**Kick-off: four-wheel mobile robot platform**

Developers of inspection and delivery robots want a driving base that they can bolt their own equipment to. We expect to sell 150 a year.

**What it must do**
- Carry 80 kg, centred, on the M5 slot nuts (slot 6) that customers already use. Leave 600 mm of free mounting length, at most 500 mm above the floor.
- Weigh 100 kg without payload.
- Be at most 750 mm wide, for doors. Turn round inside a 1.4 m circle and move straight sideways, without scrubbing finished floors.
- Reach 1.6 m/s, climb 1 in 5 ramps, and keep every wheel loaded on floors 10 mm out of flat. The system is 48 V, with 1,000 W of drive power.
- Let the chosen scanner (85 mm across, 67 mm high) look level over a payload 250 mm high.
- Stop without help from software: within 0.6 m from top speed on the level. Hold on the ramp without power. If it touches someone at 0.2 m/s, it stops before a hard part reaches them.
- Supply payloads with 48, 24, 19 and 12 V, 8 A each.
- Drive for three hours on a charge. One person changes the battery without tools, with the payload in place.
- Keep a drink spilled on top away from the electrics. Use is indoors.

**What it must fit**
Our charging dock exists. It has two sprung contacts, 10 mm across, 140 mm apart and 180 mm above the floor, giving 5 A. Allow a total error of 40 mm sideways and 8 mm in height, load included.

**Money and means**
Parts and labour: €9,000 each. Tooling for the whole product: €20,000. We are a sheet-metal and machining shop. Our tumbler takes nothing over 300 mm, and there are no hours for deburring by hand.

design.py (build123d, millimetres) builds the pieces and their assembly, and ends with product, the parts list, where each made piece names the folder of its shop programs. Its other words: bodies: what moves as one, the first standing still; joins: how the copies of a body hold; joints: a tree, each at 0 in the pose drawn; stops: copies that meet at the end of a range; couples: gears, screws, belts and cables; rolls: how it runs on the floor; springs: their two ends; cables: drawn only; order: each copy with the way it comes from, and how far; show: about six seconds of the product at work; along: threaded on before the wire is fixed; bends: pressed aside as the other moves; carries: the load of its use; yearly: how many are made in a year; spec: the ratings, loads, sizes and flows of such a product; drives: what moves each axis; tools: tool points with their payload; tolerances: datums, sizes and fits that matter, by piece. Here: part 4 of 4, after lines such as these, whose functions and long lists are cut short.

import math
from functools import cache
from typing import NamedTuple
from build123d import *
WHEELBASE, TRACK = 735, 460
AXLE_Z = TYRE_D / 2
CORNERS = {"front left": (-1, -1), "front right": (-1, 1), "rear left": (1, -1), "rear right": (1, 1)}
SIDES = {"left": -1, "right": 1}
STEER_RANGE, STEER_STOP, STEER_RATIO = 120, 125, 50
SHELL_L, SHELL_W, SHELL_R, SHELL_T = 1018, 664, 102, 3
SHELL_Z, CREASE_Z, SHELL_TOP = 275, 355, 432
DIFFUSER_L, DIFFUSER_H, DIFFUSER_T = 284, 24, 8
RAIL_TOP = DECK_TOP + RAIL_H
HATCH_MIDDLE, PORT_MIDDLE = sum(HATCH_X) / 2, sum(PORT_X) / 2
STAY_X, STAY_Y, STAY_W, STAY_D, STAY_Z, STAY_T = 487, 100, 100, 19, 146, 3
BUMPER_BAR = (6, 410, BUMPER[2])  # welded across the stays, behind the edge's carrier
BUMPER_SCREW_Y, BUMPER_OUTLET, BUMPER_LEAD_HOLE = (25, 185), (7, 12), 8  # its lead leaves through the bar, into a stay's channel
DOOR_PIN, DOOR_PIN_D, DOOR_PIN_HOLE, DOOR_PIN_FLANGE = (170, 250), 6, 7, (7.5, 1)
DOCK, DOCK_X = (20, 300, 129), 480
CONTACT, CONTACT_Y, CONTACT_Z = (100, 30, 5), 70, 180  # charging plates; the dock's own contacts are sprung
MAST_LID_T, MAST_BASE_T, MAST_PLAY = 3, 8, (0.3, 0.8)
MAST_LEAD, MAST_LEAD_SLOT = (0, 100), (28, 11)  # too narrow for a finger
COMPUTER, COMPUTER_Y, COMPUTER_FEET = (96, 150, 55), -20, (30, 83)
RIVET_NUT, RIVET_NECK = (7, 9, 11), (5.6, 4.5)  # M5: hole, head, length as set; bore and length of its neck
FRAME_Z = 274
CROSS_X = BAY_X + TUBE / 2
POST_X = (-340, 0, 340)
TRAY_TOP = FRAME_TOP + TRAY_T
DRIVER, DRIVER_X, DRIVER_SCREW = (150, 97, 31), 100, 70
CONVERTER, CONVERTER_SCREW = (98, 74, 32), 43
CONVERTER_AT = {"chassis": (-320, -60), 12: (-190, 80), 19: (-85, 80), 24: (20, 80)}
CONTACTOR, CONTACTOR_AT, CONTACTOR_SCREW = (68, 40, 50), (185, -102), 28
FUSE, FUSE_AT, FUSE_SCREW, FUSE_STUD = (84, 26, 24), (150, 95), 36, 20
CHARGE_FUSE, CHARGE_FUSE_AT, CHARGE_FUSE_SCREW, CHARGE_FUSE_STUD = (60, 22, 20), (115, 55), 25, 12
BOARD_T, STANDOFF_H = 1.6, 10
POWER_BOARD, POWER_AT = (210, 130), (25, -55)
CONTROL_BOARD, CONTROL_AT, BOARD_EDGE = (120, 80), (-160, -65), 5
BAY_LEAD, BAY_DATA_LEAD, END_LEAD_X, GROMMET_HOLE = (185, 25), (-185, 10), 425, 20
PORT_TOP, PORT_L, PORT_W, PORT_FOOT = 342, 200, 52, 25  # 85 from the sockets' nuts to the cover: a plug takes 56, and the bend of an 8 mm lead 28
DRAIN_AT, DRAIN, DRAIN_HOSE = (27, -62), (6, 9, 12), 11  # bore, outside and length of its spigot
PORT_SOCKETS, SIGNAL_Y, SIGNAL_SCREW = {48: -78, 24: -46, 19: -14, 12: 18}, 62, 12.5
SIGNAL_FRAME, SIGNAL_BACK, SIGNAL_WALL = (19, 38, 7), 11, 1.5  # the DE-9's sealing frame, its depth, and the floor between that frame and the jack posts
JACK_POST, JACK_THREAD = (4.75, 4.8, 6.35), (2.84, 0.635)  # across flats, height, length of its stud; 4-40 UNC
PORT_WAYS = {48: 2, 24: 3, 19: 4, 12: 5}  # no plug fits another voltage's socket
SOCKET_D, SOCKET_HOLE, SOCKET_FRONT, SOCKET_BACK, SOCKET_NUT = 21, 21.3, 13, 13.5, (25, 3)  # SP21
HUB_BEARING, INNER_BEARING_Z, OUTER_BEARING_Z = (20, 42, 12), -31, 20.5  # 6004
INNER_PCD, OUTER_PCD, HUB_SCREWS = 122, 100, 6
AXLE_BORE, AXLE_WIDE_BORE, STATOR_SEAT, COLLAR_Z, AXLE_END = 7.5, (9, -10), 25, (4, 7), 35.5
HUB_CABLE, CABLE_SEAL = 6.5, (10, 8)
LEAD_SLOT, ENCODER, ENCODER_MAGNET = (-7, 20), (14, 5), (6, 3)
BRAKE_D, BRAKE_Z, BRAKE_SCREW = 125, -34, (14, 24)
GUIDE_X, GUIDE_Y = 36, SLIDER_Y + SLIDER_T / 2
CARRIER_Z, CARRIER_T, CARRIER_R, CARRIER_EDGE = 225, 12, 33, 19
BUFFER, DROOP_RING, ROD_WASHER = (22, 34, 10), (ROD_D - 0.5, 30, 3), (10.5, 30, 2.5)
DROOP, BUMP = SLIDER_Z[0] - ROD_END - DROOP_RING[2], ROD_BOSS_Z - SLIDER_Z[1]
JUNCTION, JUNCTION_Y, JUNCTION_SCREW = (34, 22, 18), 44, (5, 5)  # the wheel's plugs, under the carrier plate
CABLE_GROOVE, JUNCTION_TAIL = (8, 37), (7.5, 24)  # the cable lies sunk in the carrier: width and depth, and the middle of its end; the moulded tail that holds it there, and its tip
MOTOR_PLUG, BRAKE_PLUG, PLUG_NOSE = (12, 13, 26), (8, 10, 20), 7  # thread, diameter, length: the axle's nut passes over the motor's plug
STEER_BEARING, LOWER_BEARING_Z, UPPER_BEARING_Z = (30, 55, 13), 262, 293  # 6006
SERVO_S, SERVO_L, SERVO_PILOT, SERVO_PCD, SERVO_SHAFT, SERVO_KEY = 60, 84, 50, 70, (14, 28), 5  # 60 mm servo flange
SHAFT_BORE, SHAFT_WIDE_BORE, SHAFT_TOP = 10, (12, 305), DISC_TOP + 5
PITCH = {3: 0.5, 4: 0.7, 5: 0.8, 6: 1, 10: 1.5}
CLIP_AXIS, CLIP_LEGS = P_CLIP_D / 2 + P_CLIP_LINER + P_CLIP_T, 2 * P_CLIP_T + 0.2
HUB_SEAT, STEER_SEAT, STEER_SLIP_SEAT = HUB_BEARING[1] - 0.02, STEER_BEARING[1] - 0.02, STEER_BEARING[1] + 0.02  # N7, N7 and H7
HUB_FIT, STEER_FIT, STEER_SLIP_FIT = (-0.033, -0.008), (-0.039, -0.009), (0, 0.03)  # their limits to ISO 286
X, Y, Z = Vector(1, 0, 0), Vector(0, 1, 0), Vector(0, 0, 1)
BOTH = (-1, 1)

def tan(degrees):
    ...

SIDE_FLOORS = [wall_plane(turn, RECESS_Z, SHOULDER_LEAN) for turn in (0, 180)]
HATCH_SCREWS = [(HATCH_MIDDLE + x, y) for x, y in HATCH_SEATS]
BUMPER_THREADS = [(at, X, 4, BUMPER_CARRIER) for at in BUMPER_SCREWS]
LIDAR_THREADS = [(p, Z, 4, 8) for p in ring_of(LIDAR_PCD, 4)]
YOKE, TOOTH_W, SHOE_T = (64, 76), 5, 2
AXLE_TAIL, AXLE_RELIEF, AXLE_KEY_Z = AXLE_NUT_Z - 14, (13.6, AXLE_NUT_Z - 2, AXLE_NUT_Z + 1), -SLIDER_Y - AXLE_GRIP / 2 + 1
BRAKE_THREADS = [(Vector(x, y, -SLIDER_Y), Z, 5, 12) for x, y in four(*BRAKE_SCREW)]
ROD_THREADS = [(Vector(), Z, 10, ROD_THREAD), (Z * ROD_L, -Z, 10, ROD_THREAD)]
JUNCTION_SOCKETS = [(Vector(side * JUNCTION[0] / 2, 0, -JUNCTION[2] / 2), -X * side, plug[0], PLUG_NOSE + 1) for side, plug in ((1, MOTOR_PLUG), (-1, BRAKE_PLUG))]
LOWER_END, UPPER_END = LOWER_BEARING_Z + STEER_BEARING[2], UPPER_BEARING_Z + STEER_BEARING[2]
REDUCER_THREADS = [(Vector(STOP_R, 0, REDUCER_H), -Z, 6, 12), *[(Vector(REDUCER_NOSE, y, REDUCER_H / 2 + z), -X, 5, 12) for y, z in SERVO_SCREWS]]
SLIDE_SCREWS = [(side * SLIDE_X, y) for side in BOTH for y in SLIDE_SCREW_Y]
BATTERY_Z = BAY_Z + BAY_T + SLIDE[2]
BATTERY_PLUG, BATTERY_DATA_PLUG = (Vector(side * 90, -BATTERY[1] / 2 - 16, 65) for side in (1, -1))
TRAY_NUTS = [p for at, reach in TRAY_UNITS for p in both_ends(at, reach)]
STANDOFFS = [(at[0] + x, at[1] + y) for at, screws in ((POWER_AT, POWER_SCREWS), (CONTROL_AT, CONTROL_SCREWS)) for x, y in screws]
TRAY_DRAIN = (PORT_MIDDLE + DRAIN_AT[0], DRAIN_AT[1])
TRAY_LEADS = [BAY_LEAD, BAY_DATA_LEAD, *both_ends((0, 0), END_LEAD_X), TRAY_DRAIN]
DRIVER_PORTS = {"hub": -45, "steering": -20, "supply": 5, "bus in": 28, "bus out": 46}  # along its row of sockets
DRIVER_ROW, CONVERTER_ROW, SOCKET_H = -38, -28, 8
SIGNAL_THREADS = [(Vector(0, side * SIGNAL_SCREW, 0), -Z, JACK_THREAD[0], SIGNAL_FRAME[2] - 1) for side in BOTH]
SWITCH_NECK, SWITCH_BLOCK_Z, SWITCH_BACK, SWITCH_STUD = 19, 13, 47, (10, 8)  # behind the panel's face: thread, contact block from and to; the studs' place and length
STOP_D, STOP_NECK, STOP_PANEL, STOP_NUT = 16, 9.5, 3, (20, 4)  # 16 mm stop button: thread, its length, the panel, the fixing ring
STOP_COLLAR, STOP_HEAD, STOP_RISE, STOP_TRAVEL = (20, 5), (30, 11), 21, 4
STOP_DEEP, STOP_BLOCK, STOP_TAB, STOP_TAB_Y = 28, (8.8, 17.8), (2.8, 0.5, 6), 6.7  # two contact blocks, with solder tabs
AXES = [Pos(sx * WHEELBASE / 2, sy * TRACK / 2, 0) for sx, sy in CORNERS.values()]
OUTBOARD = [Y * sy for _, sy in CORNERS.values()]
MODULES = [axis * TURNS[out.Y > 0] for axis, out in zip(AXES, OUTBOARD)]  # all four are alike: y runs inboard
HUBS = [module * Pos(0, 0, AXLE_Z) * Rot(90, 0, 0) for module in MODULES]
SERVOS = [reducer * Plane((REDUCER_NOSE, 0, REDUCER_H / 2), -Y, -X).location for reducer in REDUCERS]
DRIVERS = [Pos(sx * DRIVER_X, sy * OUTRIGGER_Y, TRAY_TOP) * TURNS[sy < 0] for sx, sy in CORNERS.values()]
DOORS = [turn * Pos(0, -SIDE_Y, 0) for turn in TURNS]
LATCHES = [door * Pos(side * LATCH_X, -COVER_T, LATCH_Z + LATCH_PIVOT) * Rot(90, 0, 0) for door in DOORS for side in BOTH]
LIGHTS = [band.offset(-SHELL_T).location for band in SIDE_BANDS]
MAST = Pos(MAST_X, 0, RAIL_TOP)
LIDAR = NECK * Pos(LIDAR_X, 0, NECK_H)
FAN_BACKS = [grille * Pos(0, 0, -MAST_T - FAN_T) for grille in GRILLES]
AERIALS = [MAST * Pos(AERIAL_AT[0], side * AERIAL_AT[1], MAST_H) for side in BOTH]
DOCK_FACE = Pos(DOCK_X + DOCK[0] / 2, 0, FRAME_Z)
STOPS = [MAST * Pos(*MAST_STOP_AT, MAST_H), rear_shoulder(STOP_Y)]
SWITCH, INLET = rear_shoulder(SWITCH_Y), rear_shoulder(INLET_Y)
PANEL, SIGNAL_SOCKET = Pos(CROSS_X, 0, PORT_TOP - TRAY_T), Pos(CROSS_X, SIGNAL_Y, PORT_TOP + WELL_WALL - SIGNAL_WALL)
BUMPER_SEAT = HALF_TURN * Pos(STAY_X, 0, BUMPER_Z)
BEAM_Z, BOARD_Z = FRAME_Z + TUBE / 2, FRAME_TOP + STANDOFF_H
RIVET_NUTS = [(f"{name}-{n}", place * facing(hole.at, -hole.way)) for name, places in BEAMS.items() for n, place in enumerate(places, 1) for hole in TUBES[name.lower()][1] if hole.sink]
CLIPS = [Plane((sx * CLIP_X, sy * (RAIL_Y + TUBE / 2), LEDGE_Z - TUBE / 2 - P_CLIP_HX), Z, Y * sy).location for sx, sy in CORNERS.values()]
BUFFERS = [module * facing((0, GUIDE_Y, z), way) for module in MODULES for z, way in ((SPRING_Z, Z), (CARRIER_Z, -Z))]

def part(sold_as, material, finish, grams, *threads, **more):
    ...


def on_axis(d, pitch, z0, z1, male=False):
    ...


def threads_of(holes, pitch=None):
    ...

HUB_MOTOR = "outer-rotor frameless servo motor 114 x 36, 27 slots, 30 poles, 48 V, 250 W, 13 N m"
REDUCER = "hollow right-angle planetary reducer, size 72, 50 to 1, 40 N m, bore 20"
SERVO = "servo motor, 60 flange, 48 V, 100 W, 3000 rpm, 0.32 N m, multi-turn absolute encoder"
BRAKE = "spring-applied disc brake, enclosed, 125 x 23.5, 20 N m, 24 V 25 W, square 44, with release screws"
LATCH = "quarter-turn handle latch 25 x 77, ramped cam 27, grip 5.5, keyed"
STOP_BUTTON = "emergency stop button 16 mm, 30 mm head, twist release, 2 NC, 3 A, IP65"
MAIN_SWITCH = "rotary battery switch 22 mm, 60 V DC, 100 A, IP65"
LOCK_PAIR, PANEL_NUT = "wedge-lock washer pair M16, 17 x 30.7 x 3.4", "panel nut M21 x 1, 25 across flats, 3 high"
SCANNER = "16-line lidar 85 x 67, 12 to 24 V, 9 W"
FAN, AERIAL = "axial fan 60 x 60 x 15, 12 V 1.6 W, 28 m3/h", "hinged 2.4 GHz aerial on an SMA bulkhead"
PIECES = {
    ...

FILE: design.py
    "Rivet nut": part("blind rivet nut M5, countersunk head, sheet 1.5-4, steel", "zinc steel", "zinc steel", 1.7, on_axis(5, PITCH[5], -RIVET_NECK[1], -RIVET_NUT[2])),
    "Cover circlip": part("bore circlip DIN 472 42 x 1.75, groove 44.5 x 1.85", "spring steel", "blackened spring steel", 5.4),
    "Wave washer": part("wave spring washer 20.8 x 26 x 0.4, free height 2.6, 70 N at 1.5", "spring steel", "bright steel", 0.6, flexible=True),
    "Bearing circlip": part("shaft circlip DIN 471 30 x 1.5, groove 28.6 x 1.6", "spring steel", "blackened spring steel", 3.3),
    "Disc circlip": part("shaft circlip DIN 471 20 x 1.2, groove 19 x 1.3", "spring steel", "blackened spring steel", 1.3),
    "Steering key": part("parallel key DIN6885 A 6 x 6 x 28, steel C45", "steel C45", "bright steel", 7.5),
    "Axle key": part("parallel key DIN6885 A 6 x 6 x 18, steel C45", "steel C45", "bright steel", 4.7),
    "Guide rod": part("ground and black-nitrided shaft 20 f7 x 175, both ends tapped M10", "steel C45", "blackened steel", 402, *threads_of(ROD_THREADS)),
    "Guide bush": part("wrapped steel bush with a PTFE lining, ISO 3547, 20 x 23 x 15, for greased running", "steel", "steel", 11),
    "Rod wiper": part("double-lip wiper seal for sliding shafts 20 x 26 x 4, nbr", "rubber", "black rubber", 1.8),
    "Buffer": part("polyurethane buffer 22 x 34, 90 Shore A, stud M6 x 10", "rubber PU", "black rubber", 19, on_axis(6, PITCH[6], 0, -BUFFER[2], male=True)),
    "Droop ring": part("rubber washer 19.5 x 30 x 3, nbr", "rubber", "black rubber", 1.5),
    "Rod washer": part("washer ISO 7093 M10, 10.5 x 30 x 2.5", "mild steel", "zinc steel", 12),
    "Battery stop washer": part("washer ISO 7093 M6, 6.4 x 18 x 1.6", "mild steel", "zinc steel", 2.8),
    "Battery screw": part("knurled thumb screw DIN 464 M6 x 16", "steel", "zinc steel", 30, on_axis(6, PITCH[6], 0, -16, male=True)),
    "Rail screw": part("low-head cap screw DIN 7984 M5 x 20", "steel", "blackened steel", 4.5, on_axis(5, PITCH[5], 0, -20, male=True)),
    "Hatch pull": part("round flush finger pull for a 30 mm hole, closed back", "ABS", "#d8d8d8 plastic", 4),
    "Slot nut": part("T-slot nut for profile, slot 6, M5, steel", "mild steel", "zinc steel", 4.5, on_axis(5, 0.8, 0.9, -5)),
    "Door pin": part("weld stud, plain, 6 x 10, ISO 13918 type UT", "mild steel", "#e6e6e6 paint", 2.2),
    "Tray grommet": part("push-in grommet, bore 15, for a 20 mm hole in 2 mm sheet", "rubber", "black rubber", 2, flexible=True),
    "Deck grommet": part("push-in grommet, bore 15, for a 20 mm hole in 3 mm sheet", "rubber", "black rubber", 2.2, flexible=True),
    "Stator": part(HUB_MOTOR, "laminated silicon steel", "steel", 1050),
    "Windings": part(HUB_MOTOR, "copper", "copper", 480),
    "Magnet ring": part(HUB_MOTOR, "neodymium magnets", "nickel", 270),
    "Wheel encoder": part("on-axis magnetic encoder module 14 x 5, 4096 steps, 5 V", "glass-epoxy board", "green", 2),
    "Reducer case": part(REDUCER, "aluminium, with steel gears", "aluminium", 1150, *threads_of(REDUCER_THREADS)),
    "Reducer output": part(REDUCER, "alloy steel", "bright steel", 400),
    "Reducer input": part(REDUCER, "alloy steel", "bright steel", 80),
    "Servo case": part(SERVO, "aluminium and steel", "black paint", 600),
    "Servo rotor": part(SERVO, "steel with magnets", "bright steel", 200),
    "Brake body": part(BRAKE, "steel, with a copper coil", "black paint", 1550, *threads_of(BRAKE_THREADS)),
    "Brake disc": part(BRAKE, "friction lining", "dark grey plastic", 60),
    "Wheel junction": part("moulded T-splitter on a torsion-rated servo cable, with an M12 motor socket and an M8 brake socket, IP67", "PUR", "black plastic", 30, *threads_of(JUNCTION_SOCKETS, 1)),
    "Motor plug": part("keyed M12 motor plug, 3 x 16 A and 6 signal pins, IP67", "PUR and brass", "black plastic", 12, on_axis(MOTOR_PLUG[0], 1, 0, -PLUG_NOSE, male=True)),
    "Brake plug": part("keyed M8 plug, 2 x 3 A, IP67", "PUR and brass", "black plastic", 5, on_axis(BRAKE_PLUG[0], 1, 0, -PLUG_NOSE, male=True)),
    "Battery": part("lithium iron phosphate battery 48 V 24 Ah, 72 A, 120 A for 10 s, with protection board (BMS), thermistor and CAN", "steel case", "#27406b paint", 11500),
    "Servo driver": part("dual-axis servo driver 48 V, 2 x 15 A (30 A peak), CAN, with braking resistor, enable input and a 24 V brake output", "aluminium", "#2a2a2a paint", 450),
    "Converter 12 V": part("DC-DC converter 48 V to 12 V, 10 A", "aluminium", "aluminium", 290),
    "Converter 19 V": part("DC-DC converter 48 V to 19 V, 10 A", "aluminium", "aluminium", 290),
    "Converter 24 V": part("DC-DC converter 48 V to 24 V, 10 A", "aluminium", "aluminium", 290),
    "Contactor": part("sealed DC contactor 60 V 100 A, coil 12 V 4 W, with stud covers", "plastic", "black plastic", 190),
    "Main fuse": part("bolt-down fuse 58 V 80 A in its covered holder", "plastic", "black plastic", 60),
    "Charge fuse": part("blade fuse 58 V 10 A in a covered holder with stud terminals", "plastic", "black plastic", 35),
    **{f"Socket {volts} V": part(f"SP21 panel socket, {ways} female contacts, 30 A each, IP68", "PA66", "black plastic", 16, on_axis(SOCKET_D, 1, 0, SOCKET_FRONT, male=True))
       for volts, ways in PORT_WAYS.items()},
    "Power socket nut": part(PANEL_NUT, "PA66", "black plastic", 0.7, on_axis(SOCKET_D, 1, 0, SOCKET_NUT[1])),
    "Charge socket": part("SP21 panel socket, 2 pins, 30 A, IP68", "PA66", "black plastic", 15, on_axis(SOCKET_D, 1, 0, SOCKET_FRONT, male=True)),
    "Charge socket nut": part(PANEL_NUT, "PA66", "black plastic", 0.7, on_axis(SOCKET_D, 1, 0, SOCKET_NUT[1])),
    "Socket cap": part("SP21 sealing cap", "PA66", "black plastic", 2.6, on_axis(SOCKET_D, 1, 0, -5)),
    "Signal socket": part("sealed D-sub socket DE-9 for rear mounting, with 4-40 UNC inserts, IP67", "steel and plastic", "nickel", 14, *threads_of(SIGNAL_THREADS, JACK_THREAD[1])),
    "Jack post": part("D-sub jack post 4-40 UNC, hexagon 4.75 x 4.8, stud 6.35", "brass", "nickel", 0.8, on_axis(*JACK_THREAD, 0, -JACK_POST[2], male=True), on_axis(*JACK_THREAD, JACK_POST[1], 1)),
    "Stop button collar": part(STOP_BUTTON, "PA6", "yellow plastic", 5, on_axis(STOP_D, 1, -STOP_NECK, -0.5, male=True)),
    "Stop button": part(STOP_BUTTON, "PA6", "red plastic", 6),
    "Stop button nut": part(STOP_BUTTON, "PA6", "grey plastic", 1.5, on_axis(STOP_D, 1, -STOP_PANEL - STOP_NUT[1], -STOP_PANEL)),
    "Stop button contacts": part(STOP_BUTTON, "PA6", "grey plastic", 5),
    "Main switch collar": part(MAIN_SWITCH, "PA6", "black plastic", 14, on_axis(22, 1.5, -SWITCH_NECK, 0, male=True)),
    "Main switch knob": part(MAIN_SWITCH, "PA6", "red plastic", 8),
    "Main switch nut": part(MAIN_SWITCH, "PA6", "grey plastic", 3, on_axis(22, 1.5, 0, 6)),
    "Main switch contacts": part(MAIN_SWITCH, "PA6", "black plastic", 90, on_axis(22, 1.5, -SWITCH_BLOCK_Z, -SWITCH_NECK)),
    "Latch body": part(LATCH, "zinc die-cast", "#b4b4b4 paint", 36, on_axis(16, 1, 0, -10, male=True)),
    "Latch handle": part(LATCH, "zinc die-cast", "#b4b4b4 paint", 32),
    "Latch nut": part(LATCH, "steel", "zinc steel", 2.6, on_axis(16, 1, 0, 3)),
    "Latch cam": part(LATCH, "steel", "zinc steel", 9),
    "Bumper": part("safety edge 36 x 20 x 520 on an aluminium carrier, switches after 3, overtravel 18, contact strip with an 8k2 end resistor, 24 V 50 mA", "rubber EPDM", "black rubber", 290,
                   *threads_of(BUMPER_THREADS)),
    "Computer": part("fanless navigation computer 12 V 60 W, CAN, Ethernet, Wi-Fi, gyroscope, 12 V output", "aluminium", "#2a2a2a paint", 950),
    "Fan frame": part(FAN, "PBT", "black plastic", 24),
    "Fan rotor": part(FAN, "PBT", "dark grey plastic", 17),
    "Aerial": part(AERIAL, "plastic", "white plastic", 12, on_axis(6.35, 0.7, 0, -9, male=True)),
    "Aerial nut": part(AERIAL, "brass", "brass", 0.4, on_axis(6.35, 0.7, 0, 2)),
    "Lidar base": part(SCANNER, "aluminium", "aluminium", 200, *threads_of(LIDAR_THREADS)),
    "Lidar plug": part(SCANNER, "plastic", "black plastic", 2),
    "Lidar window": part(SCANNER, "polycarbonate", "black plastic", 190),
    "Lidar cap": part(SCANNER, "aluminium", "aluminium", 110),
}


# ======================================================================== Bodies, joints and joins


def numbered(name, first, last=None):
    return [f"{name}-{n}" for n in range(first, (last or first) + 1)]


def share(k, *names):
    """The k-th set of copies of each piece; (name, n) where a set has n of them."""
    sets = [name if isinstance(name, tuple) else (name, 1) for name in names]
    return [copy for name, n in sets for copy in numbered(name, k * n + 1, k * n + n)]


def joined(how, base, others):
    return [[other, base, how] for other in others]


def hinge(name, fixed, moves, at, axis, span=None, **more):
    return {"name": name, "type": "hinge", "on": fixed, "moves": moves, "at": list(at), "axis": list(axis), **({"range": span} if span else {}), **more}


def slide(name, fixed, moves, at, axis, span, **more):
    return {**hinge(name, fixed, moves, at, axis, span, **more), "type": "slide"}


def z_of(place):
    return Plane(place).z_dir


bodies, joints, stops, joins, couples, springs, bends, drives = {"frame": ["Main beam-1"]}, [], [], [], [], [], [], []

# The screws of hubs, brakes, carriers, steering and the dock block have medium thread locker; the axles' nuts are drawn to 45 N m, and the rods' upper screws to 30.
for k, corner in enumerate(CORNERS):
    n, inner, outer = k + 1, 2 * k + 1, 2 * k + 2
    carrier, slider, wheel, rotor = (f"{corner} {body}" for body in ("carrier", "slider", "wheel", "servo rotor"))
    bodies[carrier] = [*share(k, "Carrier plate", "Steering shaft", ("Steering bearing inner", 2), "Bearing spacer", "Bearing circlip", "Steering key", "Reducer output", "Stop disc", "Disc circlip",
                              "Shaft cable bush", ("Flange screw", 4), "Flange dowel", ("Guide rod", 2), ("Rod screw", 2), ("Droop ring", 2), ("Rod washer", 2), ("Rod end screw", 2),
                              "Wheel junction", ("Junction screw", 2), "Motor plug", "Brake plug"), f"Buffer-{outer}"]
    bodies[slider] = [*share(k, "Slider", ("Guide bush", 4), ("Rod wiper", 4), "Brake body", ("Brake screw", 4), "Axle", "Axle key", "Axle washer", "Axle nut", "Stator", "Windings", "Wheel encoder",
                             ("Hub bearing inner", 2), "Wave washer", "Seal sleeve", "Cable seal", "Coil spring"), f"Buffer-{inner}"]
    bodies[wheel] = share(k, "Rotor ring", "Magnet ring", "Outer cover", "Inner cover", "Outer O-ring", "Inner O-ring", ("Outer cover screw", HUB_SCREWS), ("Inner cover screw", HUB_SCREWS), "Tyre",
                          ("Hub bearing outer", 2), "Hub seal", "Cover circlip", "Encoder magnet", "Brake disc")
    bodies[rotor] = share(k, "Servo rotor", "Reducer input")
    seats = [list(BUFFERS[i].position) for i in (2 * k, 2 * k + 1)]
    joints += [
        hinge(f"{corner} steering", "frame", carrier, AXES[k].position + Z * LOWER_END, Z, [-STEER_RANGE, STEER_RANGE]),
        hinge(f"{corner} servo", "frame", rotor, SERVOS[k].position, z_of(SERVOS[k])),
        slide(f"{corner} suspension", carrier, slider, seats[0], Z, [-DROOP, BUMP]),  # a wheel droops only where the floor falls away under it
        hinge(f"{corner} drive", slider, wheel, HUBS[k].position, -Y),
    ]
    stops += [
        {"joint": f"{corner} suspension", "at": -DROOP, "between": [f"Slider-{n}", f"Droop ring-{inner}"]},
        {"joint": f"{corner} suspension", "at": BUMP, "between": share(k, "Slider", "Carrier plate")},
    ]
    bends.append(share(k, ("Buffer", 2)))
    couples.append({"follows": f"{corner} servo", "drive": f"{corner} steering", "ratio": STEER_RATIO, "between": share(k, "Reducer input", "Reducer output"), "unit": True})
    springs.append({"copy": f"Coil spring-{n}", "from": [slider, seats[0]], "to": [carrier, seats[1]]})
    drives += [  # steering: 0.32 N m x 50 x 0.88, and 2.7 times that briefly; drive: direct, 180 rpm
        {"joint": f"{corner} steering", "by": share(k, "Servo case", "Servo rotor"), "rated": 14, "peak": 38, "speed": 180, "brake": False},
        {"joint": f"{corner} drive", "by": share(k, "Stator", "Magnet ring"), "rated": 13, "peak": 30, "speed": 1080, "brake": True},
    ]
    joins += [
        *joined("press", f"Steering housing-{n}", [f"Steering bearing outer-{inner}", f"Steering seal-{n}"]),
        *joined("press", f"Steering shaft-{n}", share(k, ("Steering bearing inner", 2), "Steering key", "Shaft cable bush")),
        *joined("snap", f"Steering shaft-{n}", share(k, "Bearing circlip", "Disc circlip")),
        *joined("press", f"Carrier plate-{n}", share(k, "Flange dowel", ("Guide rod", 2))),
        *joined("press", f"Slider-{n}", share(k, ("Guide bush", 4), ("Rod wiper", 4))),
        *joined("press", f"Axle-{n}", share(k, "Stator", "Axle key", "Cable seal")),
        *joined("glue", f"Axle-{n}", share(k, "Wheel encoder")),
        *joined("press", f"Inner cover-{n}", [f"Hub bearing outer-{inner}", f"Hub seal-{n}"]),
        *joined("snap", f"Inner cover-{n}", share(k, "Cover circlip")),
        *joined("press", f"Outer cover-{n}", [f"Hub bearing outer-{outer}"]),
        *joined("glue", f"Outer cover-{n}", share(k, "Encoder magnet")),
        *joined("glue", f"Rotor ring-{n}", share(k, "Magnet ring", "Tyre")),
        *joined("weld", f"Corner plate-{n}", [f"Main beam-{k % 2 + 1}", f"Side beam-{k % 2 + 1}", f"End beam-{k // 2 + 1}", f"Outrigger-{n}"]),
        *joined("weld", f"Outrigger-{n}", [f"Main beam-{k % 2 + 1}", f"Side beam-{k % 2 + 1}"]),
        *joined("weld", f"Shell tab-{n}", [f"Side beam-{k % 2 + 1}"]),
        *joined("glue", f"Shell boss-{n}", ["Shell-1"]),
        *joined("press", f"Shell boss-{n}", share(k, "Boss insert")),  # melted in with a hot tip
    ]


def wing_nuts(k):
    """The first and the last number of a driver tray's nuts, which follow the centre tray's."""
    return len(TRAY_NUTS) + 4 * k + 1, len(TRAY_NUTS) + 4 * k + 4


for k, side in enumerate(SIDES):
    n, door, latches = k + 1, f"{side} door", {f"{side} latch {i + 1}": 2 * k + i for i in range(2)}
    bodies[door] = share(k, "Door", ("Door pin", 2), ("Latch body", 2), ("Latch nut", 2))
    joints.append(slide(door, "frame", door, DOORS[k].position + Z * DOOR_PIN[1], Y * SIDES[side], [0, 60], comes_out=True, after={latch: 90 for latch in latches}))
    for latch, i in latches.items():
        bodies[latch] = share(i, "Latch handle", "Latch cam")
        joints.append(hinge(latch, door, latch, LATCHES[i].position, z_of(LATCHES[i]) * (-1 if i % 2 else 1), [0, 90], holds_by=share(i, "Latch body", "Latch handle")))
    joins += [  # MIG welds on the frame, TIG on the bay, stud welds on the doors
        *joined("weld", f"Main beam-{n}", [*numbered("Cross beam", 1, 2), *numbered("End beam", 1, 2), *share(k, ("Post", 3))]),
        *joined("weld", f"Top beam-{n}", share(k, ("Post", 3))),
        *joined("weld", f"Apron stay-{n}", ["End beam-1", "Bumper bar-1"]),
        *joined("weld", "End beam-2", share(k, "Dock stay")),
        *joined("weld", "Bay tub-1", share(k, "Bulkhead")),
        *joined("glue", f"Bulkhead-{n}", share(k, "Door seal")),
        *joined("press", f"Battery slide-{n}", share(k, ("Slide insert", 2))),
        *joined("weld", f"Door-{n}", share(k, ("Door pin", 2))),
        *joined("press", f"Driver tray-{n}", numbered("Tray nut", *wing_nuts(k))),
        *joined("glue", "Shell-1", share(k, "Diffuser", "Shoulder mat")),
        *joined("glue", "Deck-1", share(k, "Deck mat")),
    ]

joins += [  # spot welds under the deck, TIG on the mast
    ["Deck ledge-1", "Deck-1", "weld"],
    *joined("press", "Deck ledge-1", numbered("Ledge nut", 1, len(HATCH_SCREWS))),
    *joined("glue", "Deck ledge-1", [*numbered("Cover magnet", 1, 4), "Hatch seal-1"]),
    ["Hatch pull-1", "Hatch-1", "glue"],
    *joined("press", "Centre tray-1", numbered("Tray nut", 1, len(TRAY_NUTS)) + numbered("Standoff", 1, len(STANDOFFS))),
    *joined("weld", "Mast wall-1", ["Mast back-1", "Mast lid-1"]),
    *joined("weld", "Mast back-1", ["Mast lid-1"]),
    *joined("snap", "Centre tray-1", numbered("Tray grommet", 1, len(TRAY_LEADS))),
    ["Deck grommet-1", "Deck-1", "snap"],
    *[[f"Rivet nut-{n}", beam, "crimp"] for n, (beam, _) in enumerate(RIVET_NUTS, 1)],
]
bodies["main switch"], bodies["port cover"] = ["Main switch knob-1"], ["Port cover-1"]
joints += [
    slide("port cover", "frame", "port cover", Vector(PORT_MIDDLE, 0, SHELL_TOP), Z, [0, 120], loose=True),  # its magnets hold it besides its weight
    hinge("main switch", "frame", "main switch", SWITCH.position, z_of(SWITCH), [0, 90], holds_by=["Main switch collar-1", "Main switch knob-1"]),
]
for k, button in enumerate(("front stop button", "rear stop button")):
    bodies[button] = share(k, "Stop button")
    joints.append(slide(button, "frame", button, STOPS[k].position, -z_of(STOPS[k]), [0, STOP_TRAVEL], holds_by=share(k, "Stop button collar", "Stop button")))


# ======================================================================== Order of assembly


def put(names, way=None, travel=30):
    names = [names] if isinstance(names, str) else names
    return {"put": names, **({"from": list(way), "travel": travel} if way else {})}


def aside(name, steps, way, travel):
    """Builds a group on the bench, and puts it in."""
    return [{"group": name, "steps": steps}, put(f"@{name}", way, travel)]


def hub_steps(k, corner):
    """Each bearing is pressed into its cover by its outer ring, and slides on the axle. The rotor goes over the stator on a guide fixture, against the magnets' pull."""
    out, along, inner, outer = OUTBOARD[k], Plane(MODULES[k]).x_dir, 2 * k + 1, 2 * k + 2

    def own(name, way=None, travel=30):
        return put(share(k, name), way, travel)

    outer_cover = [own("Outer cover"), own("Encoder magnet", -out), put([f"Hub bearing {ring}-{outer}" for ring in ("inner", "outer")], -out), own("Outer O-ring", -out)]
    rotor = [own("Rotor ring"), own("Magnet ring", -out, 50), *aside(f"{corner} outer cover", outer_cover, out, 20), own(("Outer cover screw", HUB_SCREWS), out)]
    inner_cover = [own("Inner cover"), own("Hub seal", out), put([f"Hub bearing {ring}-{inner}" for ring in ("inner", "outer")], out), own("Cover circlip", out), own("Inner O-ring", out)]
    return [own("Axle"), put(share(k, "Stator", "Windings"), out, 70), own("Wave washer", out), own("Wheel encoder", out),
            *aside(f"{corner} rotor", rotor, out, 70), *aside(f"{corner} inner cover", inner_cover, -out, 85), own(("Inner cover screw", HUB_SCREWS), -out), own("Tyre", out, 80),
            own("Seal sleeve", -out, 70), put(share(k, "Brake body", "Brake disc"), -out, 65), own("Cable seal", -out), own("Axle key", along, 10)]


def corner_steps(k, corner):
    """The steering head is pressed together on the bench. A wheel comes off with its brake by two plugs, four screws and a nut; a carrier by four screws from below."""
    out, along, lower, upper = OUTBOARD[k], Plane(MODULES[k]).x_dir, 2 * k + 1, 2 * k + 2

    def own(name, way=None, travel=30):
        return put(share(k, name), way, travel)

    head = [own("Steering housing"), put([f"Steering bearing {ring}-{lower}" for ring in ("inner", "outer")], -Z), own("Steering seal", -Z),
            own("Steering shaft", -Z, 150),  # a tube from above backs the lower bearing's inner ring
            own("Bearing spacer", Z, 120), put([f"Steering bearing {ring}-{upper}" for ring in ("inner", "outer")], Z, 105), own("Bearing circlip", Z, 90), own("Steering key", out, 10)]
    # A stepped mandrel sets each bush level with its wiper's seat, and the bores between the bushes are packed with grease.
    slider = [own("Slider"), *[put(numbered(name, 4 * k + i, 4 * k + i + 1), way) for name in ("Guide bush", "Rod wiper") for i, way in ((1, -Z), (3, Z))], put(f"Buffer-{lower}", Z, 50)]
    carrier = [own("Carrier plate"), own("Flange dowel", Z), own(("Guide rod", 2), -Z, 40), own(("Rod screw", 2), Z, 40), put(f"Buffer-{upper}", -Z), own("Coil spring", -Z, 180),
               *aside(f"{corner} slider", slider, -Z, 140), own(("Droop ring", 2), -Z), own(("Rod washer", 2), -Z), own(("Rod end screw", 2), -Z),
               own("Wheel junction", -Z), own(("Junction screw", 2), -Z)]
    gear = [put(share(k, "Reducer case", "Reducer output", "Reducer input")), put(share(k, "Servo case", "Servo rotor"), -z_of(SERVOS[k]), 40), own(("Servo screw", 4), -z_of(SERVOS[k]), 85), own("Stop screw", Z)]
    return [*aside(f"{corner} head", head, -Z, 150), own(("Housing screw", 4), Z), *aside(f"{corner} steering gear", gear, Z, 130), own(("Reducer screw", 4), Z, 70),
            own("Stop disc", Z), own("Disc circlip", Z), *aside(f"{corner} carrier", carrier, -Z, 30), own(("Flange screw", 4), -Z), own("Shaft cable bush", Z),
            put(share(k, "Cable clip", "Clip liner"), out, 15), own("Clip washer", out, 15), own("Clip screw", out, 15),
            *aside(f"{corner} hub", hub_steps(k, corner), out, 60), own(("Brake screw", 4), -out, 50), own("Axle washer", -out), own("Axle nut", -out),
            own("Motor plug", along, 15), own("Brake plug", -along, 15)]


def door_steps(k, side):
    out = Y * SIDES[side]
    door = [put(share(k, "Door")), put(share(k, ("Door pin", 2)), -out), *[put(share(i, "Latch body", "Latch handle"), out) for i in (2 * k, 2 * k + 1)], put(share(k, ("Latch nut", 2)), -out)]
    # The cams go in on their latches, a quarter turn back, and are then turned shut
    return [*aside(f"{side} door", door, out, 40), {"put": share(k, ("Latch cam", 2)), "path": [list(-out * 40), list(Z * 260)]}]


def driver_steps(k, side):
    nuts = wing_nuts(k)
    tray = [put(share(k, "Driver tray")), put(numbered("Tray nut", *nuts), -Z), put([f"Servo driver-{k + 1}", f"Servo driver-{k + 3}"], Z), put(numbered("Unit screw", *nuts), Z, 40)]
    return aside(f"{side} drivers", tray, Z, 140)


def lining_steps(k):
    into = -z_of(LIGHTS[k])
    return [put([f"Shell boss-{k + 1}", f"Shell boss-{k + 3}"], into), put([f"Boss insert-{k + 1}", f"Boss insert-{k + 3}"], -Z), put(share(k, "Diffuser"), into), put(share(k, "Light board"), into),
            put(share(k, ("Light screw", 2)), into), put(share(k, "Shoulder mat"), -SIDE_FLOORS[k].z_dir)]


def stop_steps(k):
    out = z_of(STOPS[k])
    return [put(share(k, "Stop button collar", "Stop button"), out), put(share(k, "Stop button nut"), -out), put(share(k, "Stop button contacts"), -out)]


REAR = z_of(INLET)
FRAME_STEPS = [
    put("Cross beam-1"), put("Main beam-1", -Y), put("Cross beam-2", Z), put("Main beam-2", Y), put("End beam-1", -X), put("End beam-2", X), put(numbered("Outrigger", 1, 4), Z),
    put("Side beam-1", -Y), put("Side beam-2", Y), put(numbered("Corner plate", 1, 4), -Z), put(numbered("Apron stay", 1, 2), -Z), put("Bumper bar-1", -X),
    put(numbered("Shell tab", 1, 4), Z), put(numbered("Dock stay", 1, 2), -X), put(numbered("Post", 1, 6), Z), put(numbered("Top beam", 1, 2), Z),
    *[put([f"Rivet nut-{n}" for n, (_, place) in enumerate(RIVET_NUTS, 1) if z_of(place).dot(way) > 0.9], way, 15) for way in (Z, -Z, X, -X, Y, -Y)],  # after the frame is coated
]
BAY_STEPS = [
    put("Bay tub-1"), put("Bulkhead-1", -Y), put("Bulkhead-2", Y), put("Door seal-1", -Y), put("Door seal-2", Y), put(numbered("Battery slide", 1, 2), Z), put(numbered("Slide insert", 1, 4), Z),
    put(numbered("Slide screw", 1, len(SLIDE_SCREWS)), -Z), put("Battery stop-1", Z), put(numbered("Battery stop washer", 1, 2), Z), put(numbered("Battery stop screw", 1, 2), Z),
]
PORT_STEPS = [put("Port bracket-1"), put("Port well-1", Z), put([*[f"Socket {volts} V-1" for volts in PORT_SOCKETS], "Signal socket-1"], -Z), put(numbered("Power socket nut", 1, 4), Z),
              put(numbered("Jack post", 1, 2), Z), put(numbered("Socket cap", 1, 4), Z)]
TRAY_STEPS = [
    put("Centre tray-1"), put(numbered("Tray nut", 1, len(TRAY_NUTS)) + numbered("Standoff", 1, len(STANDOFFS)), -Z), put(numbered("Tray grommet", 1, len(TRAY_LEADS)), Z),
    put([*numbered("Converter 12 V", 1, 2), "Converter 19 V-1", "Converter 24 V-1", "Contactor-1", "Main fuse-1", "Charge fuse-1", "Power board-1", "Control board-1"], Z),
    put(numbered("Unit screw", 1, len(TRAY_NUTS)) + numbered("Board screw", 1, len(STANDOFFS)), Z, 60),
]
DOCK_STEPS = [
    put("Dock block-1"), put(numbered("Dock contact", 1, 2), X),
    put(numbered("Contact sleeve", 1, 4), -X), put(numbered("Contact washer", 1, 4), -X), put(numbered("Contact screw", 1, 4), -X),
]
COVER_STEPS = [
    put("Apron-1", -X), put(numbered("End cover screw", 1, 4), -X),
    put("Front cover left-1", -Y), put("Front cover right-1", Y), put("Rear cover left-1", X - Y), put("Rear cover right-1", X + Y),
    put(numbered("Side cover screw", 1, 6), -Y), put(numbered("Side cover screw", 7, 12), Y), put(numbered("End cover screw", 5, 8), X),
]
SHELL_STEPS = [
    put("Shell-1"), *lining_steps(0), *lining_steps(1), *stop_steps(1),
    put(["Main switch collar-1", "Main switch knob-1"], REAR), put("Main switch nut-1", -REAR), put("Main switch contacts-1", -REAR),
    put("Charge socket-1", -REAR), put("Charge socket nut-1", REAR), put("Socket cap-5", REAR),
]
DECK_STEPS = [put("Deck-1"), put("Deck ledge-1", -Z), put(numbered("Ledge nut", 1, len(HATCH_SCREWS)), -Z), put(numbered("Cover magnet", 1, 4), Z), put("Hatch seal-1", Z),
              put(numbered("Deck mat", 1, 2), -Z), put("Deck grommet-1", Z)]
NECK_STEPS = [put("Neck-1"), put(["Lidar base-1", "Lidar plug-1", "Lidar window-1", "Lidar cap-1"], Z), put(numbered("Lidar screw", 1, 4), -Z, 60)]
HOOD_STEPS = [
    put("Mast wall-1"), put("Mast back-1", X), put("Mast lid-1", Z), *aside("lidar head", NECK_STEPS, Z, 30), put(numbered("Neck screw", 1, 4), -Z),
    put(numbered("Aerial", 1, 2), Z), put(numbered("Aerial nut", 1, 2), -Z), *stop_steps(0),
    *[step for k, side in enumerate(BOTH) for step in (put(share(k, "Grille"), Y * side), put(share(k, "Fan frame", "Fan rotor"), -Y * side), put(share(k, ("Fan screw", 4)), -Y * side))],
]
ORDER = [
    *FRAME_STEPS,
    *aside("dock", DOCK_STEPS, X, 40), put(numbered("Dock screw", 1, 4), X), put("Bumper-1", -X), put(numbered("Bumper screw", 1, 4), X),
    *aside("bay", BAY_STEPS, -Z, 60), put(numbered("Tub screw", 1, 8), -Z),
    put("Battery-1", -Y, 560), put(numbered("Battery screw", 1, 2), Z),
    *[step for k, side in enumerate(SIDES) for step in door_steps(k, side) + driver_steps(k, side)], put(numbered("Driver tray screw", 1, 8), Z),
    *aside("centre tray", TRAY_STEPS, Z, 140), *aside("ports", PORT_STEPS, Z, 140), put(numbered("Centre tray screw", 1, 8), Z),
    *[step for k, corner in enumerate(CORNERS) for step in corner_steps(k, corner)],
    *COVER_STEPS,
    *aside("shell", SHELL_STEPS, Z, 170), put(numbered("Shell screw", 1, 4), -Z),
    *aside("deck", DECK_STEPS, Z, 30), put(numbered("Rail", 1, 2), Z), put(numbered("Rail screw", 1, 12), Z), put(numbered("Slot nut", 3, 4), -X, 130), put(numbered("Slot nut", 1, 2), -X),
    put(["Hatch-1", "Port cover-1"], Z), put("Hatch pull-1", Z), put(numbered("Hatch screw", 1, len(HATCH_SCREWS)), Z),
    put("Mast base-1", Z), put(numbered("Mast foot screw", 1, 4), Z), put("Computer-1", Z), put(numbered("Computer screw", 1, 4), Z, 60),
    *aside("mast hood", HOOD_STEPS, Z, 80), put(numbered("Mast hood screw", 1, 2), -X), put(numbered("Mast hood screw", 3, 4), X),
]


# ======================================================================== Cables

# Plugs on the two boards, from each board's middle. Those of the control board differ in series or pin count wherever their pins differ.
POWER_PLUGS = {"battery": (-42, 4), "contactor": (-20, 4), "drives": (20, 4), "ground": (20, -32), "dock": (-82, -54), "inlet": (-44, -54), "charge": (-16, -54), "sense": (20, -57), "precharge": (84, -57),
               **{outlet: (17 * k - 86, 50) for k, outlet in enumerate((*CONVERTER_AT, 48))}, **{corner: (16 + 22 * k, 50) for k, corner in enumerate(CORNERS)}}
CONTROL_PLUGS = {"supply": (-44, 33), "sense": (-32, 33), "coil": (-21, 33), "precharge": (-11, 33), "front stop": (13, 33), "rear stop": (29, 33), "bumper": (43, 33),
                 "drives": (-41, -33), "computer": (-26, -33), "battery": (-13, -33), "signal": (14, -33), "left": (30, -33), "right": (41, -33)}
MAIN_LEAD, SLACK_LOOP = 7, 42  # 10 mm2; half the width of the loop over each steering shaft
RED, BLACK, ORANGE, GREY, VIOLET = "red plastic", "black rubber", "orange plastic", "grey plastic", "violet plastic"


def lead(d, finish, corners, carried_by=()):
    """A cable along straight runs, bent at each corner to over three diameters; carried_by names the body at each of its first corners."""
    line, body = [Vector(p) for p in corners], [*carried_by, *["frame"] * len(corners)]
    ways = [(b - a).normalized() for a, b in zip(line, line[1:])]
    through = [(body[0], line[0], ways[0])]
    for on_body, point, before, after in zip(body[1:], line[1:], ways, ways[1:]):
        reach = 3.1 * d * tan(before.get_angle(after) / 2)
        through += [(on_body, point - before * reach, before), (on_body, point + after * reach, after)]
    through.append((body[len(line) - 1], line[-1], ways[-1]))
    return {"d": d, "finish": finish, "through": [[name, list(point), list(way)] for name, point, way in through]}


def up_to(point, z):
    return Vector(point.X, point.Y, z)


def arch(d, finish, start, z, *onward):
    """Up from a terminal, along at height z by the places given as (x, y), and down to the last one."""
    return lead(d, finish, [start, up_to(start, z), *[(*p, z) for p in onward[:-1]], up_to(onward[-1], z), onward[-1]])


def power_plug(name, dx=0):
    return Vector(POWER_AT) + Vector(POWER_PLUGS[name]) + Vector(dx, 0, BOARD_Z + BOARD_T)


def control_plug(name):
    return Vector(CONTROL_AT) + Vector(CONTROL_PLUGS[name]) + Z * (BOARD_Z + BOARD_T)


def driver_port(k, name):
    return (DRIVERS[k] * Pos(DRIVER_PORTS[name], DRIVER_ROW, DRIVER[2] + SOCKET_H)).position


def terminal(at, size, x, y=0):
    return Vector(at[0] + x, at[1] + y, TRAY_TOP + size[2] + SOCKET_H)


def converter(volts, x):
    return terminal(CONVERTER_AT[volts], CONVERTER, x, CONVERTER_ROW)


def switch_stud(side):
    return (SWITCH * Pos(side * SWITCH_STUD[0], 0, -SWITCH_BACK - SWITCH_STUD[1])).position


def stop_tab(k):
    return (STOPS[k] * Pos(STOP_BLOCK[0] / 2, STOP_TAB_Y, -STOP_DEEP - STOP_TAB[2])).position


def to_rear(d, finish, start, z, lane, end):
    """Over the tray, past the port well in the lane y, and into the back of a fitting on the rear shoulder."""
    return lead(d, finish, [start, up_to(start, z), (CROSS_X - 40, lane, z), (POST_X[2] + 20, lane, z), end - REAR * 25, end])


def to_port(d, finish, start, z, y, deep=SOCKET_BACK):
    end = PANEL.position + Vector(0, y, -deep)
    under = end.Z - 3.5 * d
    return lead(d, finish, [start, up_to(start, z), (CROSS_X - 100, y, z), (CROSS_X - 45, y, under), up_to(end, under), end])


def to_mast(d, finish, start, z, dx, top, end):
    """Up through the deck's grommet, which is sealed round its leads, and the mast's base."""
    riser = MAST.position + Vector(MAST_LEAD[0] + dx, MAST_LEAD[1])
    return lead(d, finish, [start, up_to(start, z), up_to(riser, z), up_to(riser, top), up_to(end, top), end])


def computer_port(x):
    return MAST.position + Vector(x, COMPUTER_Y + COMPUTER[1] / 2 - 12, MAST_BASE_T + COMPUTER[2])

def battery_lead(d, finish, plug, turn, hole, z, end):
    """Out toward the left door, round the battery's corner and up through the tray."""
    plug, hole = plug + Z * BATTERY_Z, Vector(hole)
    return lead(d, finish, [plug, plug - Y * turn, (hole.X, plug.Y - turn, plug.Z), up_to(hole, plug.Z), up_to(hole, z), up_to(end, z), end])


def corner_leads(k, corner):
    """The motor's and the brake's leads hang in bows, for the suspension's travel. The corner's cable turns with its shaft, held at both ends of the bore,
    and a flat loop of one and a quarter turns above it winds and unwinds with the steering. Its crimped contacts pass the shaft, and then click into the driver's plug."""
    (sx, sy), hub_port, carrier, slider = CORNERS[corner], driver_port(k, "hub"), f"{corner} carrier", f"{corner} slider"
    plug_z, under, top, tail = CARRIER_Z - JUNCTION[2] / 2, CARRIER_Z + JUNCTION_TAIL[0] / 2, SHAFT_TOP + 21, 21 - AXLE_TAIL
    clip = (CLIPS[k] * Pos(0, 0, CLIP_AXIS)).position

    def at(*points):
        return [(MODULES[k] * Pos(*point)).position for point in points]

    motor = at((JUNCTION[0] / 2 + MOTOR_PLUG[2], JUNCTION_Y, plug_z), (66, JUNCTION_Y, plug_z), (78, JUNCTION_Y, AXLE_Z + 15), (66, tail, AXLE_Z), (0, tail, AXLE_Z), (0, 0, AXLE_Z), (YOKE[0] / 2, 0, AXLE_Z))
    brake = at((-JUNCTION[0] / 2 - BRAKE_PLUG[2], JUNCTION_Y, plug_z), (-62, JUNCTION_Y, plug_z), (-72, GUIDE_Y, 160), (-80, JUNCTION_Y, AXLE_Z), (-BRAKE_D / 2, JUNCTION_Y, AXLE_Z))
    riser = at((0, JUNCTION_TAIL[1], under), (0, 0, under), (0, 0, top))
    loop = [AXES[k].position + Vector(-sx * u * SLACK_LOOP, -sy * w * SLACK_LOOP, top) for u, w in ((0, 1), (1, 1), (1, -1), (-1, -1))]
    return [
        lead(HUB_CABLE, BLACK, motor, [carrier] * 3 + [slider] * 4),
        lead(4, BLACK, brake, [carrier] * 3 + [slider] * 2),
        lead(2, GREY, at((0, ENCODER[1] - AXLE_END, AXLE_Z), (0, 0, AXLE_Z)), [slider] * 2),  # the encoder's cores go on in the motor's cable
        lead(HUB_CABLE, BLACK, [*riser, *loop, (loop[-1].X, clip.Y, clip.Z), clip - X * (30 * sx), up_to(hub_port, clip.Z), hub_port], [carrier] * 3),
        arch(5, ORANGE, (SERVOS[k] * Pos(0, SERVO_S / 2 + 6, 14 - SERVO_L)).position, 398, driver_port(k, "steering")),
        arch(6, RED, power_plug(corner), 366 + 7 * k, driver_port(k, "supply")),
    ]


def side_leads(k, side):
    s, light, plug = SIDES[side], (LIGHTS[k] * Pos(0, 0, -DIFFUSER_T - BOARD_T)).position, control_plug(side)
    fan, aerial = FAN_BACKS[k].position - Z * 29, AERIALS[k].position - Z * 9
    contact = DOCK_FACE.position + Vector(-DOCK[0] - 4.8, s * (CONTACT_Y - CONTACT[0] / 3), CONTACT_Z - FRAME_Z)
    dock, z = power_plug("dock", 2.5 * s), 318
    return [
        lead(4, GREY, [light, light - Y * (22 * s), up_to(light - Y * (22 * s), 354), up_to(plug, 354), plug]),
        lead(2.5, BLACK, [fan, (fan.X, COMPUTER_Y + s * COMPUTER[1] / 2, fan.Z)]),
        lead(2, BLACK, [aerial, up_to(aerial, 600), up_to(computer_port(-34 - 4 * s), 560), computer_port(-34 - 4 * s)]),
        lead(4, (BLACK, RED)[k], [contact, contact - X * 16, (END_LEAD_X, 3 * s, contact.Z + 30), (END_LEAD_X, 3 * s, z), (190, 3 * s, z), (120, 3 * s, 340), (100, -60, 364), up_to(dock, 364), dock]),
    ]


BUMPER_LEAD = (BUMPER_SEAT * Pos(BUMPER_BAR[0] - BUMPER_OUTLET[1], STAY_Y, 0)).position
BUMPER_RISER = BUMPER_LEAD + X * 10
LIDAR_LEAD = LIDAR.position - Z * 3

# Rails and what they feed:
#   Battery, 48 V, 72 A and 120 A for 10 s -> 80 A fuse -> 100 A main switch -> power board, by 10 mm2 leads on M5 terminals.
#     It gives 4 x (6 + 2.7 + 0.5) = 37 A to the corners, 2 A to the chassis and 23 A to the outlets: 62 A rated; with every motor at its peak, 90 + 25 = 115 A, which the drivers allow for 5 s.
#   Drive rail, 48 V, behind the 100 A contactor: four servo drivers, each behind a 25 A fuse and an XT60 plug (2 x 2.5 mm2; 9.2 A rated, 22.5 A peak).
#     A relay precharges it through 22 ohms and a resettable fuse, for the second before the contactor closes; at all other times the open contactor leaves it dead.
#     Each driver runs its corner's hub motor (6 A rated, 14 A peak), wheel encoder and brake (24 V, 1.05 A) by one cable through the steering shaft to the wheel's two plugs,
#     and its steering servo and absolute encoder by another (2.7 A rated, 8 A peak).
#     The drivers' enable inputs lie across the contactor's coil: when it drops, or the supply fails, the motors lose their torque and the springs close the four brakes.
#   Chassis 12 V, 10 A, a converter of its own: the computer, and from it the lidar and both fans; the control board, and from it both light boards and the stop circuit.
#   Stop circuit: both stop buttons in series feed the contactor's coil and the precharge relay's switch. Their second contacts go to the signal socket, as the payload's stop loop.
#     A window comparator watches the bumper's 8k2 end resistor. A pressed edge, or a cut, shorted or unplugged lead, trips a latch that opens both coils' return, whatever the program does;
#     it can be reset only while the edge is free and whole. To back off, the controller gets one timed bridge for each trip: 3 s, after a standstill, and none with a cut lead.
#   Outlets, which feed nothing else: 12, 19 and 24 V, each from a converter that limits it to 10 A; 48 V, 10 A, behind a 15 A fuse. The sockets' contacts bear 30 A.
#   Charging, 54.6 V, 5 A: dock contacts and charge socket, each through a diode on a heat sink, then a 7.5 A fuse, to the battery's side of the main switch.
#     A 10 A fuse, on a 10 mm2 link from the main fuse's stud, guards that lead (2.5 mm2) and its 15 A plug against the battery; the lead's end has sleeves, not pins.
#   CAN, 1 Mbit/s: control board -> the four drivers in a chain (with the enable pair), the battery, the computer and the signal socket.
CABLES = [
    battery_lead(MAIN_LEAD, RED, BATTERY_PLUG + Vector(-8, 0, 4), 40, Vector(BAY_LEAD) + X * 3.7, 362, terminal(FUSE_AT, FUSE, -FUSE_STUD)),
    battery_lead(MAIN_LEAD, BLACK, BATTERY_PLUG + Vector(8, 0, -4), 24, Vector(BAY_LEAD) - X * 3.7, 352, power_plug("ground")),
    battery_lead(4, VIOLET, BATTERY_DATA_PLUG, 24, BAY_DATA_LEAD, 340, control_plug("battery")),
    to_rear(MAIN_LEAD, RED, terminal(FUSE_AT, FUSE, FUSE_STUD, 3.5), 357, 108, switch_stud(1)),
    to_rear(MAIN_LEAD, RED, power_plug("battery"), 374, 108, switch_stud(-1)),
    arch(MAIN_LEAD, RED, power_plug("contactor"), 392, terminal(CONTACTOR_AT, CONTACTOR, 12)),
    arch(MAIN_LEAD, RED, power_plug("drives"), 383, terminal(CONTACTOR_AT, CONTACTOR, -12)),
    arch(MAIN_LEAD, RED, terminal(FUSE_AT, FUSE, FUSE_STUD, -3.5), 355, terminal(CHARGE_FUSE_AT, CHARGE_FUSE, CHARGE_FUSE_STUD)),
    arch(4, RED, power_plug("charge"), 382, terminal(CHARGE_FUSE_AT, CHARGE_FUSE, -CHARGE_FUSE_STUD)),
    *[arch(5, RED, power_plug(volts), 359, converter(volts, 22)) for volts in CONVERTER_AT],
    to_port(5, RED, power_plug(48), 346, PORT_SOCKETS[48]),
    *[to_port(5, ORANGE, converter(volts, 0), 358, PORT_SOCKETS[volts]) for volts in (12, 19, 24)],
    arch(4, ORANGE, converter("chassis", 0), 356, control_plug("supply")),
    arch(3, GREY, power_plug("sense"), 378, control_plug("sense")),
    arch(3, GREY, power_plug("precharge"), 387, control_plug("precharge")),
    arch(3, GREY, control_plug("coil"), 400, terminal(CONTACTOR_AT, CONTACTOR, 0, 14)),
    to_rear(4, GREY, control_plug("rear stop"), 378, 118, stop_tab(1)),
    to_mast(4, GREY, control_plug("front stop"), 388, -4.8, 600, stop_tab(0)),
    to_rear(5, RED, power_plug("inlet"), 366, -118, (INLET * Pos(0, 0, -SHELL_T - SOCKET_BACK)).position),
    lead(3, GREY, [BUMPER_LEAD, BUMPER_RISER, up_to(BUMPER_RISER, 255), (-END_LEAD_X, 0, 255), (-END_LEAD_X, 0, 330), up_to(control_plug("bumper"), 330), control_plug("bumper")]),
    to_mast(5, ORANGE, converter("chassis", -22), 372, 4.4, 545, computer_port(24)),
    to_mast(4, VIOLET, control_plug("computer"), 380, -0.5, 545, computer_port(-24)),
    to_port(4, VIOLET, control_plug("signal"), 350, SIGNAL_Y, SIGNAL_BACK + PANEL.position.Z - SIGNAL_SOCKET.position.Z),
    arch(4, VIOLET, control_plug("drives"), 358, driver_port(0, "bus in")),
    *[arch(4, VIOLET, driver_port(a, "bus out"), z, driver_port(b, "bus in")) for a, b, z in ((0, 2, 358), (2, 3, 393), (3, 1, 358))],
    lead(DRAIN_HOSE, BLACK, [(*TRAY_DRAIN, PORT_TOP - DRAIN[2]), (*TRAY_DRAIN, FRAME_Z)]),  # the port well's drain hose
    lead(5, BLACK, [LIDAR_LEAD, up_to(LIDAR_LEAD, 620), up_to(computer_port(0), 560), computer_port(0)]),
    *[cable for k, corner in enumerate(CORNERS) for cable in corner_leads(k, corner)],
    *[cable for k, side in enumerate(SIDES) for cable in side_leads(k, side)],
]


# ======================================================================== Tolerances


def bearing_seat(d, fit, bearing, z):
    """A seat is bored to its fit on the bearing's outside diameter."""
    return {"at": [d / 2, 0, z + bearing[2] / 2], "size": [round(bearing[1] + limit - d, 3) for limit in fit]}


TOLERANCES = {
    "Inner cover": {"features": [bearing_seat(HUB_SEAT, HUB_FIT, HUB_BEARING, INNER_BEARING_Z)]},
    "Outer cover": {"features": [bearing_seat(HUB_SEAT, HUB_FIT, HUB_BEARING, OUTER_BEARING_Z)]},
    "Steering housing": {"features": [bearing_seat(STEER_SEAT, STEER_FIT, STEER_BEARING, LOWER_BEARING_Z), bearing_seat(STEER_SLIP_SEAT, STEER_SLIP_FIT, STEER_BEARING, UPPER_BEARING_Z)]},
}



SPIN, CURVE_R = math.degrees(math.atan2(WHEELBASE, TRACK)), 900


def steer(angle_at):
    return {f"{corner} steering": angle_at(*signs) for corner, signs in CORNERS.items()}


SHOW = [
    {"light": True, "seconds": 0.2},
    {"move": {"roll": 400}, "seconds": 1.3},
    {"move": steer(lambda sx, sy: -sx * math.degrees(math.atan2(WHEELBASE, 2 * CURVE_R + sy * TRACK))), "seconds": 0.6},
    {"move": steer(lambda sx, sy: -SPIN * sx * sy), "seconds": 0.8},
    {"move": steer(lambda sx, sy: 90), "seconds": 1},
    {"move": steer(lambda sx, sy: 0), "seconds": 0.8},
    {"move": {"roll": 0}, "seconds": 1.3},
]

product = {
    "name": "Four-wheel steered mobile platform",
    "yearly": 150,
    "pieces": PIECES,
    "bodies": bodies,
    "joins": joins,
    "joints": joints,
    "stops": stops,
    "couples": couples,
    "springs": springs,
    "bends": bends,
    "drives": drives,
    "rolls": {"along": list(-X), "wheels": [[f"{corner} drive", f"Tyre-{k + 1}"] for k, corner in enumerate(CORNERS)]},
    "tools": [{"on": "Deck-1", "at": [0, 0, RAIL_TOP], "payload_kg": 80}],
    "carries": [{"on": ["Rail-1", "Rail-2"], "newtons": 785}],
    "cables": CABLES,
    "order": ORDER,
    "tolerances": TOLERANCES,
    "show": SHOW,
    "spec": {"grams": 100000, "volts": 48, "watts": 1000},
}
